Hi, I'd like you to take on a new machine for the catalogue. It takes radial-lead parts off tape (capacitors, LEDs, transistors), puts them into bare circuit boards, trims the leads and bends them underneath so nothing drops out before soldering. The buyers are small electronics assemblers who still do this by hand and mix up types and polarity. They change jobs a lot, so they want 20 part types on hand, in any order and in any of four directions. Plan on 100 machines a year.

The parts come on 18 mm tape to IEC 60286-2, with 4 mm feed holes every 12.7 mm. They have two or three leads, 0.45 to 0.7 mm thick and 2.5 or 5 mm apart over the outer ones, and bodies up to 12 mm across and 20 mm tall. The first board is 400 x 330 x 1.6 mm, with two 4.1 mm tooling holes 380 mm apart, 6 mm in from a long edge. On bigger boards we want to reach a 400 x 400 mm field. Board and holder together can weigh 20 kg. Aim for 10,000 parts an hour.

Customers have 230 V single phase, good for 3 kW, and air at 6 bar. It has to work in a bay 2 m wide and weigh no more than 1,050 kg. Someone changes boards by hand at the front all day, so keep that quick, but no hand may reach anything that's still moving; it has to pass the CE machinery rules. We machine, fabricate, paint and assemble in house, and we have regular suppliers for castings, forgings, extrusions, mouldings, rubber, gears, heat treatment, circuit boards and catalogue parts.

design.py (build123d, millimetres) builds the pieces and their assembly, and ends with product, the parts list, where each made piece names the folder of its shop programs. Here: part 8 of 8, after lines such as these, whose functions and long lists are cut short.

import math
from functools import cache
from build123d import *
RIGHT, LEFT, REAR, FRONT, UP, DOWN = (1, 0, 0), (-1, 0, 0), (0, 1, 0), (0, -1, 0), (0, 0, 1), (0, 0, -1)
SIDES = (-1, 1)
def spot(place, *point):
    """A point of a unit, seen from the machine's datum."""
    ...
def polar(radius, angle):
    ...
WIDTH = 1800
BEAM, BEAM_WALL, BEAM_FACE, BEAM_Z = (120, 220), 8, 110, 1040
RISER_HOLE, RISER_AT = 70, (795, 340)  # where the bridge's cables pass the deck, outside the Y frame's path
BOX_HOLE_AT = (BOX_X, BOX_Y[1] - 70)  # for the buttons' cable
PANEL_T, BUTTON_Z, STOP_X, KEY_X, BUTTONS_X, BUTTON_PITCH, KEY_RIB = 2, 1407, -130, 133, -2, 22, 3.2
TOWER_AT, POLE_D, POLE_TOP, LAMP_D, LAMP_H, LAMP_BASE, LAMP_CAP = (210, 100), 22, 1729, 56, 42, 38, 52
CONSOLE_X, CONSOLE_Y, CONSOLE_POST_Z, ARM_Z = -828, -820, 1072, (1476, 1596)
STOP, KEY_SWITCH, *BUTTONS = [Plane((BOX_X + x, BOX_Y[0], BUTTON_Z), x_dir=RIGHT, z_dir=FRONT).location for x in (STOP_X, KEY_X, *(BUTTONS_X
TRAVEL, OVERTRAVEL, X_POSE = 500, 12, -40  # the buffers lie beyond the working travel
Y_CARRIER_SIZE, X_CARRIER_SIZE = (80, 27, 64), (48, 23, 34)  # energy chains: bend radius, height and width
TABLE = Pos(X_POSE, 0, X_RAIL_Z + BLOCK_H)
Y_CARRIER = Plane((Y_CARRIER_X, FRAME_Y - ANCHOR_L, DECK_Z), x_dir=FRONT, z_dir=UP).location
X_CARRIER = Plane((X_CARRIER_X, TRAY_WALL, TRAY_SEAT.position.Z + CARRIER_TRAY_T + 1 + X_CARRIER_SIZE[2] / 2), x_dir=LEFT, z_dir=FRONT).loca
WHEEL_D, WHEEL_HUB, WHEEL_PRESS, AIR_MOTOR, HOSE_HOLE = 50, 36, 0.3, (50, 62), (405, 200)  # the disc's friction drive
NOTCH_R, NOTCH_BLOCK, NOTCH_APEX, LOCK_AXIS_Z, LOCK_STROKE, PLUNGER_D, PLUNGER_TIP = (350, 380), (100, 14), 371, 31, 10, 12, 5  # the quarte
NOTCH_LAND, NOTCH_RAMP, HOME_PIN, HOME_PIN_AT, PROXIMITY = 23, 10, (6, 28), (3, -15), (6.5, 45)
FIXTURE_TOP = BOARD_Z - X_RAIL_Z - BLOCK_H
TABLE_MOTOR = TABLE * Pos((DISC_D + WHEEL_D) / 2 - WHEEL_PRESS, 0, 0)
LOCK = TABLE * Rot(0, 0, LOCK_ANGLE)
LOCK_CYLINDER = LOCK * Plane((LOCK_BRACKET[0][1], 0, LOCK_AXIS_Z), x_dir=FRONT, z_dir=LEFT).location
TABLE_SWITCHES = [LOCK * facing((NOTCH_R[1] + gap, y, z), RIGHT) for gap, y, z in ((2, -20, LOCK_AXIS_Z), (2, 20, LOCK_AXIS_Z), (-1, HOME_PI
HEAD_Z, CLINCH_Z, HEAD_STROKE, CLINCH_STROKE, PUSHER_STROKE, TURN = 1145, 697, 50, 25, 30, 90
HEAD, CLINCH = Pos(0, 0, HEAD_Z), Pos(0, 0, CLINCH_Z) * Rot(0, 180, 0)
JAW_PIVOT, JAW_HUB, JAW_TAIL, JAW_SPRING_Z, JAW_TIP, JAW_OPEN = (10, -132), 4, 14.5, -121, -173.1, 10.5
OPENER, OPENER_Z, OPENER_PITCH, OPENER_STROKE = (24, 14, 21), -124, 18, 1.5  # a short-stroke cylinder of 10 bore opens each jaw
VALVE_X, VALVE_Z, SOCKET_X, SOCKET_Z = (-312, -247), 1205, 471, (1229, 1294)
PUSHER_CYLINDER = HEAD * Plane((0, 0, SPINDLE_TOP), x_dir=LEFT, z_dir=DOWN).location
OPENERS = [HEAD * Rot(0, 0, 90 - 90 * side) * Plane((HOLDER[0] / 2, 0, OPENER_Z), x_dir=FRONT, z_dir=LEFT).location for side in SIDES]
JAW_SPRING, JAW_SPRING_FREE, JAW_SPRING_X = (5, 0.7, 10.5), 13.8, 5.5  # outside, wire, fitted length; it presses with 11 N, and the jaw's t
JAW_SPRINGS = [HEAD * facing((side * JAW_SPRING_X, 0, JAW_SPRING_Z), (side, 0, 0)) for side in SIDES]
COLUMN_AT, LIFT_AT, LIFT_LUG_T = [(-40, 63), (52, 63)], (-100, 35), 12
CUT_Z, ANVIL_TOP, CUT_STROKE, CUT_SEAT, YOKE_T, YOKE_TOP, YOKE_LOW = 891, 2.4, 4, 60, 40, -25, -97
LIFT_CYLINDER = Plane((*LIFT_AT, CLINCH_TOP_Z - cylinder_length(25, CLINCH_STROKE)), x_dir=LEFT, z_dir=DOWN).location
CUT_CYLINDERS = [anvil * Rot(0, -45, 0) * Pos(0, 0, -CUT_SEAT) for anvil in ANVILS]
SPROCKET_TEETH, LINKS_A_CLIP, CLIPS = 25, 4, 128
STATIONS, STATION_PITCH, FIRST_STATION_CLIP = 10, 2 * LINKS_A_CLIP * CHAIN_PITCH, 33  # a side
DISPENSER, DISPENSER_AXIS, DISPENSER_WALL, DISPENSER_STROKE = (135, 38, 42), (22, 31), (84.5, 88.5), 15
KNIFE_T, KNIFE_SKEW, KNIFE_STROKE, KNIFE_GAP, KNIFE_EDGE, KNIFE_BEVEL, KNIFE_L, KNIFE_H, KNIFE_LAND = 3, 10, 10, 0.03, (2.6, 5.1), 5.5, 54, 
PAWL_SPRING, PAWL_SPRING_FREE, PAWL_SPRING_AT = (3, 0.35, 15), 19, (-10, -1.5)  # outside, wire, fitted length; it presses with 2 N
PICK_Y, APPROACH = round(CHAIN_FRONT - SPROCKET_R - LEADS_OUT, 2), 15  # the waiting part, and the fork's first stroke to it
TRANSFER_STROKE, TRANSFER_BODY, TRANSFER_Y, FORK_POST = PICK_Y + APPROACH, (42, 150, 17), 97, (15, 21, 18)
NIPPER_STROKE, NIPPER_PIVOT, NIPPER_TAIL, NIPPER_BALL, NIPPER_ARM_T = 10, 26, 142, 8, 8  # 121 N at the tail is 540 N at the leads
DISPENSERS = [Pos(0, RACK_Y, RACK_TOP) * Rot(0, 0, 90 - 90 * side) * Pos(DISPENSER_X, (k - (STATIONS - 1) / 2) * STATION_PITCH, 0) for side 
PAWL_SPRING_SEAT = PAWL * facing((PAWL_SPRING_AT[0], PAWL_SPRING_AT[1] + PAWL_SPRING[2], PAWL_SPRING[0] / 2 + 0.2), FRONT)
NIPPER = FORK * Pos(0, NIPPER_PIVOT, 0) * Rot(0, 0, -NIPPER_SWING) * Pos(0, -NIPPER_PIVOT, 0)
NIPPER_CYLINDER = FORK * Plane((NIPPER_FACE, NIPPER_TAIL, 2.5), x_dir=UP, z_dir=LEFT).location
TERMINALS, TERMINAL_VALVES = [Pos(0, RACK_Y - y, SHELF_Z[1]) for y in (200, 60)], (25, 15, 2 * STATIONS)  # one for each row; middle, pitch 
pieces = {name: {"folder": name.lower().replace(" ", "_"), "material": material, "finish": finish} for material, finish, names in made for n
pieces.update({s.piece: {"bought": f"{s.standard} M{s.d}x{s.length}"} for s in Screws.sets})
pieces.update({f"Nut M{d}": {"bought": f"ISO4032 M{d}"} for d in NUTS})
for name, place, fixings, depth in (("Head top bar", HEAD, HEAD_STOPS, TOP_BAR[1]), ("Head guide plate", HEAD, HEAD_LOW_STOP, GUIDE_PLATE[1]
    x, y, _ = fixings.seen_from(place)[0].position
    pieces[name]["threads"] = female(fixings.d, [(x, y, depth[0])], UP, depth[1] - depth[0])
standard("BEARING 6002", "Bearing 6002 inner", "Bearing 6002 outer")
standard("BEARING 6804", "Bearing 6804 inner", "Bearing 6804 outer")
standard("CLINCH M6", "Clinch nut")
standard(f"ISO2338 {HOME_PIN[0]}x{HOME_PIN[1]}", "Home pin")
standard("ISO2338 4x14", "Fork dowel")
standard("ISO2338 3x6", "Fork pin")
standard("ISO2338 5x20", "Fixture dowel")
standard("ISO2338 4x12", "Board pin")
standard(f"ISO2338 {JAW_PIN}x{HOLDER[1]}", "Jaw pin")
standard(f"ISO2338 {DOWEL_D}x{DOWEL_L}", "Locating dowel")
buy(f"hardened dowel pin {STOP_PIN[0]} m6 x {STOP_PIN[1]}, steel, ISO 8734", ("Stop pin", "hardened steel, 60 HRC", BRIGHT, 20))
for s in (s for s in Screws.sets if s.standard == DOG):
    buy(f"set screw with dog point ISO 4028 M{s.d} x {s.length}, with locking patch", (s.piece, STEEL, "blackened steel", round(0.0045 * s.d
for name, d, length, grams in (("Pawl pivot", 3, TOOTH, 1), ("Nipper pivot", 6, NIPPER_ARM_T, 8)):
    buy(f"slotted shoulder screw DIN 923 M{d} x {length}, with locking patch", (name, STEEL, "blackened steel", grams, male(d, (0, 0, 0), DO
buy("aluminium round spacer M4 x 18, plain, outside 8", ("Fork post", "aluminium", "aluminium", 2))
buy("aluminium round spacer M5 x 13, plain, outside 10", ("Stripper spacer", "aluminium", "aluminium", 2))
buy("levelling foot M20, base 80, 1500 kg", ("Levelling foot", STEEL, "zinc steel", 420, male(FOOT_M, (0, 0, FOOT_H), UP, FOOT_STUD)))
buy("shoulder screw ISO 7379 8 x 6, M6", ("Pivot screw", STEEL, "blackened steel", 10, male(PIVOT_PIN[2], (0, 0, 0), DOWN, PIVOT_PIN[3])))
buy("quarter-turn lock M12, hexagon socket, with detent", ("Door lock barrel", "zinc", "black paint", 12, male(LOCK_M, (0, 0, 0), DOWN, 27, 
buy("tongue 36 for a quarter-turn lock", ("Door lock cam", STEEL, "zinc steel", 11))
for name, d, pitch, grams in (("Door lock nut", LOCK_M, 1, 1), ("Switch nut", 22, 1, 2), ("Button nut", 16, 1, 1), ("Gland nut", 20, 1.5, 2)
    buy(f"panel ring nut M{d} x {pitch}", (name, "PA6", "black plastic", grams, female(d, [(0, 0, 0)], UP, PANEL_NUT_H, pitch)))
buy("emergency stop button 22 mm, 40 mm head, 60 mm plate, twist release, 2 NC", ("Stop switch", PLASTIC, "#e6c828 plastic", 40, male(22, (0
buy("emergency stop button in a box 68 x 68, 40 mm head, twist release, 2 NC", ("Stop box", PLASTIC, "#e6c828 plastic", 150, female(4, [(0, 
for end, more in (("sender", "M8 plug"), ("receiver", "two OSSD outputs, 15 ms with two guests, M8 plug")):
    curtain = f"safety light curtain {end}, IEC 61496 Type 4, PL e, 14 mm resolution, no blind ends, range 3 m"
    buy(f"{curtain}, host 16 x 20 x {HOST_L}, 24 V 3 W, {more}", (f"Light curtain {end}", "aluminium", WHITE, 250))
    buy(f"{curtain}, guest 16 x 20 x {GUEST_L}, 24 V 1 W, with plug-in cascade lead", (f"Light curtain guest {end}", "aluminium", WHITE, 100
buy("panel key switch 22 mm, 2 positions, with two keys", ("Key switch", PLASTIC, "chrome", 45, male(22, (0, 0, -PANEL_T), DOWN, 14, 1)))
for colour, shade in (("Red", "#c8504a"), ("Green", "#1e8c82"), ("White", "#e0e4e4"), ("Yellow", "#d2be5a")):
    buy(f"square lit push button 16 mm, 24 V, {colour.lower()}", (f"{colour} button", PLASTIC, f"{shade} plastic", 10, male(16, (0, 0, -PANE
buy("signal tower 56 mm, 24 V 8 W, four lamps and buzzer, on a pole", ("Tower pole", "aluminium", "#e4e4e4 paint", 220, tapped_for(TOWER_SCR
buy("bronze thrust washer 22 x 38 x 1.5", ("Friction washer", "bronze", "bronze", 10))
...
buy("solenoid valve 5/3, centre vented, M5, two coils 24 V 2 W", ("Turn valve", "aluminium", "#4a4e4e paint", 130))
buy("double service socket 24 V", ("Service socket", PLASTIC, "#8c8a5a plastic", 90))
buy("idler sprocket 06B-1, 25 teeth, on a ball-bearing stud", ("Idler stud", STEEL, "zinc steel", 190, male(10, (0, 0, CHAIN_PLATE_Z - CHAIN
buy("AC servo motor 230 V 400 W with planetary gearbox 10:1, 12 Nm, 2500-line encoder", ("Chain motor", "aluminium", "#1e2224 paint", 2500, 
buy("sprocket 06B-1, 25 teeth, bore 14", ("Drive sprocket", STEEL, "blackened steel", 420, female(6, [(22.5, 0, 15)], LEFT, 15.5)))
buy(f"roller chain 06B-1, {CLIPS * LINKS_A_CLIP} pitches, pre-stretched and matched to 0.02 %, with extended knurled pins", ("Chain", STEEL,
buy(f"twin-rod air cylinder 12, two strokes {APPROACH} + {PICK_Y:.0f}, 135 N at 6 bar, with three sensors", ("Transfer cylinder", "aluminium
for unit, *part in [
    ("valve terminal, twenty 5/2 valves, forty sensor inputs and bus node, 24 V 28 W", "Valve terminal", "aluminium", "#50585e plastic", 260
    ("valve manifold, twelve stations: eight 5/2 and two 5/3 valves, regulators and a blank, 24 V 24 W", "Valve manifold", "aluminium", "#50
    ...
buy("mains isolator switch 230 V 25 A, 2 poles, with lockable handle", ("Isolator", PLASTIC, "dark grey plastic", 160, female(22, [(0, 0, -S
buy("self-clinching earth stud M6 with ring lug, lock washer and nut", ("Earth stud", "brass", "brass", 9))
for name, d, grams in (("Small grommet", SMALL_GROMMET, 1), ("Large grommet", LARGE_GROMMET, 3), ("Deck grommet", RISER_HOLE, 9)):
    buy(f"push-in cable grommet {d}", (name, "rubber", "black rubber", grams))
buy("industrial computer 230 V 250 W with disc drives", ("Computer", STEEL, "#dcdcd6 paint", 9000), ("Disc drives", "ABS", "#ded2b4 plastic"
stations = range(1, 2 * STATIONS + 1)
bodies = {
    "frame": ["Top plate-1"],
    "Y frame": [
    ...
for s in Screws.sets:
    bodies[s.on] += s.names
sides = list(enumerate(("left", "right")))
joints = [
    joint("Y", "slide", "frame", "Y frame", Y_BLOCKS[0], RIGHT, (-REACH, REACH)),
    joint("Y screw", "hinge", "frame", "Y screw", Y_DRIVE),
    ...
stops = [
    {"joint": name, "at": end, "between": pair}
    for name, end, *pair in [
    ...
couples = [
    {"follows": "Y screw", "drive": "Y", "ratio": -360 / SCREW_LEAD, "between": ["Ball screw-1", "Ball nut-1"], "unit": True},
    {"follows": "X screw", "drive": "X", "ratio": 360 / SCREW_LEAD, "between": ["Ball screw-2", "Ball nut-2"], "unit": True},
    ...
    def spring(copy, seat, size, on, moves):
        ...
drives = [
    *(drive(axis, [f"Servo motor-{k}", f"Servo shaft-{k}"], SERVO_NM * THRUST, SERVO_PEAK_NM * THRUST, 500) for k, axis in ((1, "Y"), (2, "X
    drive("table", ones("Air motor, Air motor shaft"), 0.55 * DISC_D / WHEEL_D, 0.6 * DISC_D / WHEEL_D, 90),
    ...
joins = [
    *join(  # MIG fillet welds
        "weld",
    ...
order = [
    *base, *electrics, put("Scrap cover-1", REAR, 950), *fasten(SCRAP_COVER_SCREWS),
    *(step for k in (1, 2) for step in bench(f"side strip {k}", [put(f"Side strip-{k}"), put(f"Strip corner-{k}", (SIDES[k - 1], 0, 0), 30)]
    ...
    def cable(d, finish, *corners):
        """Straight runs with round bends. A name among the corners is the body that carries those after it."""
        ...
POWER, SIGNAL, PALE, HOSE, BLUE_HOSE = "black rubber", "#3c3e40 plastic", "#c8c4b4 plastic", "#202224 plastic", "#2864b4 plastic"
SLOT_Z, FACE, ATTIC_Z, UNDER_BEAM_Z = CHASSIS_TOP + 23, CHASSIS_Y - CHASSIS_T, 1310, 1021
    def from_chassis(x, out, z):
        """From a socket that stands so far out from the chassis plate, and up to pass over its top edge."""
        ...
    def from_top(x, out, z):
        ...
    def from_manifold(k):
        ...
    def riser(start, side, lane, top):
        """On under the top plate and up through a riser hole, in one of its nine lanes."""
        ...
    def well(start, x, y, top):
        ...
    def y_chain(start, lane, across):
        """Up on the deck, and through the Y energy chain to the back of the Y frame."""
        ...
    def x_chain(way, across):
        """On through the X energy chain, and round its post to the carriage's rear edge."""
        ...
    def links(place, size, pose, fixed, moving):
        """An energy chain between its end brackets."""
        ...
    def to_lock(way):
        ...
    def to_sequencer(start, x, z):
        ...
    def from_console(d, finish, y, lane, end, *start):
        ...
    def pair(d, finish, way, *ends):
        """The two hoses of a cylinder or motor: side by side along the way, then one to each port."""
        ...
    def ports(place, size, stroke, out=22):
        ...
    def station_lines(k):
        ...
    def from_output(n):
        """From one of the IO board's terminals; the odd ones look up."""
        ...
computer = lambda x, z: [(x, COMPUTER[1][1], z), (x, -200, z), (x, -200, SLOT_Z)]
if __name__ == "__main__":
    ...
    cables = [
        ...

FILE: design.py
        *(cable(5, SIGNAL, (*BOX_HOLE_AT, BUTTON_Z - 10), (*BOX_HOLE_AT, BUTTON_Z + 10), spot(at, 0, 0, -80), spot(at, 0, 0, -2.2 * d)) for at, d in zip((KEY_SWITCH, *BUTTONS), (22, 16, 16, 16, 16))),
        *(cable(4, SIGNAL, *riser(from_output(n), 1, 6, ATTIC_Z), (TOWER_AT[0], 355, ATTIC_Z), (*pole, ATTIC_Z), (*pole, POLE_TOP + LAMP_BASE)) for n, pole in ((5 + 2 * k, tuple(Vector(TOWER_AT) + Vector(polar(4, 72 * k)))[:2]) for k in range(5))),
        cable(5, SIGNAL, *riser(from_top(-500, 25, 480), 1, 7, ATTIC_Z), (SOCKET_X, 355, ATTIC_Z), (SOCKET_X, 180, 1275), (SOCKET_X, BEAM_FACE, 1275)),
        *(cable(4, SIGNAL, *riser(from_output(n), -1, 1, ATTIC_Z), (x, 325, ATTIC_Z), (x, BEAM_FACE - 13, ATTIC_Z), (x, BEAM_FACE - 13, VALVE_Z + 42)) for n, x in ((1, VALVE_X[0] - 5), (15, VALVE_X[0] + 5), (3, VALVE_X[1]))),
        cable(5, SIGNAL, *riser(from_chassis(230, 193, 370), -1, 5, ATTIC_Z), (-20, 340, ATTIC_Z), (-20, 30, ATTIC_Z), "head spindle", (-20, 0, 1290), (-20, 0, 1235), (-12, 0, 1235)),
        cable(4, SIGNAL, *riser(from_chassis(230, 193, 360), -1, 5, ATTIC_Z), (-28, 340, ATTIC_Z), (-28, 60, ATTIC_Z), (-62, 10, 1290), "head slide", (-55, 0, 1240), (-55, 0, 1205)),
        cable(5, SIGNAL, *well(from_chassis(158, 193, 350), 40, 220, 690), (0, 100, 690), (-100, 100, 720), (LIFT_AT[0], LIFT_AT[1] + 19, 720)),
        cable(4, SIGNAL, *well(from_chassis(158, 193, 360), 32, 220, 690), (8, 100, 690), (85, 95, 680), "clinch slide", (85, -10, 660), (62, -10, 660)),
        cable(5, SIGNAL, *to_lock(x_chain(y_chain(from_chassis(206, 193, 370), 6, -1), 11)), spot(LOCK_CYLINDER, -24, 0, -25), spot(LOCK_CYLINDER, -13, 0, -25)),
        *(cable(3, SIGNAL, "X carriage", spot(LOCK_CYLINDER, -24, 0, -25), spot(LOCK_CYLINDER, -24, 30, -25), spot(LOCK_CYLINDER, -at[1], 30, -25), (LOCK * Pos(461, *at[1:])).position, (LOCK * Pos(*at)).position) for at in (spot(LOCK.inverse() * switch, 0, 0, PROXIMITY[1]) for switch in TABLE_SWITCHES)),
        cable(4, SIGNAL, *riser(from_chassis(158, 193, 370), -1, 5, UNDER_BEAM_Z + 8), (-16, RISER_AT[1], UNDER_BEAM_Z + 8), (-16, RISER_AT[1] - 40, 1015), (-16, TRANSFER_Y + TRANSFER_BODY[1], 1015)),
        cable(3, SIGNAL, *riser(from_chassis(158, 193, 340), -1, 5, UNDER_BEAM_Z + 8), (110, RISER_AT[1], UNDER_BEAM_Z + 8), (110, RISER_AT[1], 972), "transfer", (110, 260, 972), spot(NIPPER_CYLINDER, 0, 0, -72), spot(NIPPER_CYLINDER, 0, 0, -45)),
        cable(7, SIGNAL, *to_sequencer(from_chassis(254, 193, 370), -10, 465), (-168, 940, 530), spot(TERMINALS[0], -168, -15, 110), spot(TERMINALS[0], -168, -15, 62)),
        cable(7, SIGNAL, *(spot(TERMINALS[k], -168, 15 - 30 * k, z) for k, z in ((0, 62), (0, 110), (1, 110), (1, 62)))),
        # monitor and keyboard
        from_console(7, POWER, -9, 6, [(-600, -150, 297), (-600, -150, SLOT_Z)], (-660, CONSOLE_Y - 9, 1421), (-660, CONSOLE_Y - 9, 1398), (-660, CONSOLE_Y + 60, 1398), (-740, CONSOLE_Y + 60, 1490), (-790, CONSOLE_Y + 60, 1580), (-722, CONSOLE_Y + 60, 1590)),
        from_console(7, PALE, 0, 7, computer(720, 440), (-690, CONSOLE_Y, 1421), (-690, CONSOLE_Y, 1398), (-690, CONSOLE_Y + 80, 1398), (-755, CONSOLE_Y + 80, 1490), (-800, CONSOLE_Y + 80, 1585), (-722, CONSOLE_Y + 80, 1595)),
        from_console(4, PALE, 9, 8, computer(760, 440), (-560, CONSOLE_Y + 9, 1421), (-545, CONSOLE_Y + 9, 1392), (-405, CONSOLE_Y, 1385), (-398, CONSOLE_Y, 1419), (-355, CONSOLE_Y, 1419), (-355, CONSOLE_Y, 1386)),
        # energy chains
        *links(Y_CARRIER, Y_CARRIER_SIZE, 0, "frame", "Y frame"), *links(X_CARRIER, X_CARRIER_SIZE, X_POSE, "Y frame", "X carriage"),
        # air
        cable(10, BLUE_HOSE, (900, 1100, 6), (900, 857, 6), (900, 857, 380), (785, 857, 380)),
        cable(8, BLUE_HOSE, (655, 857, 380), (610, 857, 380), (610, 900, 490), (712, 900, 490), (712, 700, 490), (600, 500, 490), (600, FACE - 60, 490), (600, FACE - 17, 260), (510, FACE - 17, 260)),
        cable(8, BLUE_HOSE, *to_sequencer([(330, FACE - 17, 260), (290, FACE - 17, 260), (290, FACE - 60, SLOT_Z)], -8, 477), (240, 920, 500), spot(TERMINALS[0], 240, -15, 25), spot(TERMINALS[0], 173, -15, 25)),
        cable(8, BLUE_HOSE, *(spot(TERMINALS[k], x, 15 - 30 * k, 25) for k, x in ((0, 173), (0, 240), (1, 240), (1, 173)))),
        *(line for k in range(2 * STATIONS) for line in station_lines(k)),
        *pair(4, BLUE_HOSE, [*riser(from_manifold(8), -1, 4, UNDER_BEAM_Z), (60, RISER_AT[1], UNDER_BEAM_Z), (60, RISER_AT[1], 970), "transfer", (60, 280, 970)], *ports(NIPPER_CYLINDER, 16, NIPPER_STROKE)),
        *(cable(4, HOSE, *riser(from_manifold(10), -1, 4, UNDER_BEAM_Z + 8), (side * 50, RISER_AT[1], UNDER_BEAM_Z + 8), (side * 50, 80, UNDER_BEAM_Z + 8), "head spindle", *(spot(at, x, y, 6 - OPENER[2]) for x, y in ((-14 * side, 19), (0, 19), (0, 11)))) for side, at in zip(SIDES, OPENERS)),
        *(cable(6, HOSE, *riser(from_manifold(2), -1, 2 + k, 1290), (x + 28, 325 + 15 * k, 1290), (x + 28, BEAM_FACE - 40, 1290), (x + 28, BEAM_FACE - 50, 1190), (x, BEAM_FACE - 50, 1190), (x, BEAM_FACE - 22, 1190)) for k, x in enumerate(VALVE_X)),
        *(cable(6, HOSE, (x, BEAM_FACE - 11, VALVE_Z - 48), (x, BEAM_FACE - 11, 1100), (x, 30, 1100), (x, 30, 1275 + 35 * k), *tail) for k, (x, tail) in enumerate(zip(VALVE_X, ([(-142, 30, 1275)], [(175, 30, 1310), (175, 30, 1275), (142, 30, 1275)])))),
        cable(4, HOSE, (-102, 30, 1275), (-80, 30, 1275), (-70, 30, 1300), (-45, 6, 1300), (-45, 6, 1272), "head slide", (-45, 6, 1240), (-45, 6, 1205)),
        cable(4, HOSE, (102, 30, 1275), (80, 30, 1275), (64, 60, 1290), "head spindle", *ports(PUSHER_CYLINDER, 12, PUSHER_STROKE)[1]),
        *(cable(4, HOSE, (x + 8, BEAM_FACE - 11, VALVE_Z - 36), (x + 8, BEAM_FACE - 11, 1110), (x + 8, 40, 1110), (x + 8, 45, 1295), (-90, 45, 1295), *tail) for x, tail in zip(VALVE_X, (["head slide", (-45, -6, 1250), (-45, -6, 1205)], ["head spindle", (0, 45, 1270), *ports(PUSHER_CYLINDER, 12, PUSHER_STROKE)[0]]))),
        *(cable(4, BLUE_HOSE, *riser(from_manifold(valve), -1, 4, UNDER_BEAM_Z), (x, RISER_AT[1], UNDER_BEAM_Z), (x, RISER_AT[1] - 40, 1008), (x, TRANSFER_Y + TRANSFER_BODY[1], 1008)) for valve, x in ((7, -8), (7, 0), (9, 8))),
        *pair(4, BLUE_HOSE, well(from_manifold(0), -100, 340, 720), *ports(LIFT_CYLINDER, 25, CLINCH_STROKE, 60)),
        *pair(4, BLUE_HOSE, [*well(from_manifold(1), 15, 232, 665), (50, 150, 665), (50, 90, 665), (90, 90, 665), "clinch slide", (90, 30, 648)], *([(90, y, 650), (62, y, 650)] for y in (-4, 4))),
        *(hose for k, side in enumerate(SIDES) for hose in pair(4, BLUE_HOSE, [*well(from_manifold(3), 14 + 9 * k, 245, 795), (14 + 9 * k, 140, 795), "clinch spindle", (side * 45, 60, 800), (side * 70, side * 46, 800)], *ports(CUT_CYLINDERS[k], 25, CUT_STROKE))),
        *(
            cable(6, BLUE_HOSE, *x_chain(y_chain(from_manifold(4), 3, 5 + 7 * k), 5 - 6 * k), spot(TABLE, 405, 394, 40 - 6 * k), *(spot(TABLE, HOSE_HOLE[0], HOSE_HOLE[1] + 4 - 8 * k, z) for z in (40 - 6 * k, low)), spot(TABLE_MOTOR, 0, 22, low))
            for k, low in enumerate((-48, -34))
        ),
        *(cable(4, BLUE_HOSE, *to_lock(x_chain(y_chain(from_manifold(6), 4, 18 + 5 * k), -6 - 4 * k)), *port) for k, port in enumerate(ports(LOCK_CYLINDER, 16, LOCK_STROKE, 6))),
    ]

    # ==================================================================== one insertion, and a quarter turn of the table
    def jaws(stroke):
        return {"left opener": stroke, "right opener": stroke}

    def loading(k):
        """A station feeds and cuts off a part, while the fork takes one from its tab and hands it to the jaws."""
        return [
            {"move": {f"feed {k}": DISPENSER_STROKE, "transfer": APPROACH, **jaws(OPENER_STROKE)}, "seconds": 0.15},
            {"move": {f"knife {k}": KNIFE_STROKE, "nipper": NIPPER_STROKE}, "seconds": 0.1},
            {"move": {f"feed {k}": 0, f"knife {k}": 0, "transfer": TRANSFER_STROKE}, "seconds": 0.2},
            {"move": jaws(0), "seconds": 0.1},
            {"move": {"nipper": 0}, "seconds": 0.1},
            {"move": {"transfer": 0}, "seconds": 0.2},
        ]

    def insertion():
        return [
            {"move": {"head slide": HEAD_STROKE, "clinch lift": CLINCH_STROKE}, "seconds": 0.25},
            {"move": jaws(OPENER_STROKE), "seconds": 0.1},
            {"move": {"pusher": PUSHER_STROKE}, "seconds": 0.15},
            {"move": {"left cutter": CUT_STROKE, "right cutter": CUT_STROKE}, "seconds": 0.1},
            {"move": {"head slide": 0, "clinch lift": 0, "pusher": 0, "left cutter": 0, "right cutter": 0}, "seconds": 0.3},
        ]

    CLIP_ANGLE = -360 * LINKS_A_CLIP / SPROCKET_TEETH
    product = {
        "name": "Radial-lead component insertion machine",
        "yearly": 100,
        "pieces": pieces,
        "bodies": bodies,
        "joins": joins,
        "joints": joints,
        "stops": stops,
        "couples": couples,
        "drives": drives,
        "loops": [{"between": ["nipper rod", "nipper"], "at": spot(NIPPER, 0, NIPPER_TAIL, 2.5), "axis": list(UP), "type": "slot", "along": list(REAR)}],
        "followers": [{"joint": f"{side} jaw", "between": [f"Jaw-{k + 1}", f"Jaw opener rod-{k + 1}"], "toward": -1} for k, side in sides],
        "springs": [
            *(spring(f"Jaw spring-{k + 1}", JAW_SPRINGS[k], JAW_SPRING, "head spindle", f"{side} jaw") for k, side in sides),
            *(spring(f"Pawl spring-{k}", DISPENSERS[k - 1] * PAWL_SPRING_SEAT, PAWL_SPRING, f"feed {k}", f"pawl {k}") for k in stations),
        ],
        "tools": [{"on": "Disc-1", "at": spot(TABLE, 0, 0, FIXTURE_TOP), "payload_kg": 20}, {"on": "Jaw holder-1", "at": spot(HEAD, 0, 0, JAW_TIP), "payload_kg": 0.02}],
        "tolerances": {"together": [["Cross beam", "Head back plate"], ["Top plate", "Clinch base"], ["Frame beam", "Left saddle"], ["Frame beam", "Right saddle"], ["Nipper arm", "Fork finger"], ["Nipper arm", "Nipper anvil"], ["Fork finger", "Nipper anvil"]]},
        "cables": cables,
        "order": order,
        "show": [
            {"light": True, "move": {"X": 170, "Y": -130, "chain": CLIP_ANGLE}, "seconds": 0.6},
            *loading(3),
            *insertion(),
            {"move": {"X": -110, "Y": 130, "chain": 2 * CLIP_ANGLE, "table lock": LOCK_STROKE}, "seconds": 0.6},
            *loading(14),
            {"move": {"table": 90, "X": 120, "Y": -60, "head turn": TURN, "clinch turn": TURN}, "seconds": 1.1},
            {"move": {"table lock": 0}, "seconds": 0.15},
            *insertion(),
            {"move": {"X": 0, "Y": 0, "head turn": 0, "clinch turn": 0, **jaws(0)}, "seconds": 0.6},
        ],
        "spec": {"size": [WIDTH, None, None], "grams": 1050000, "volts": 230, "watts": 3000},
    }
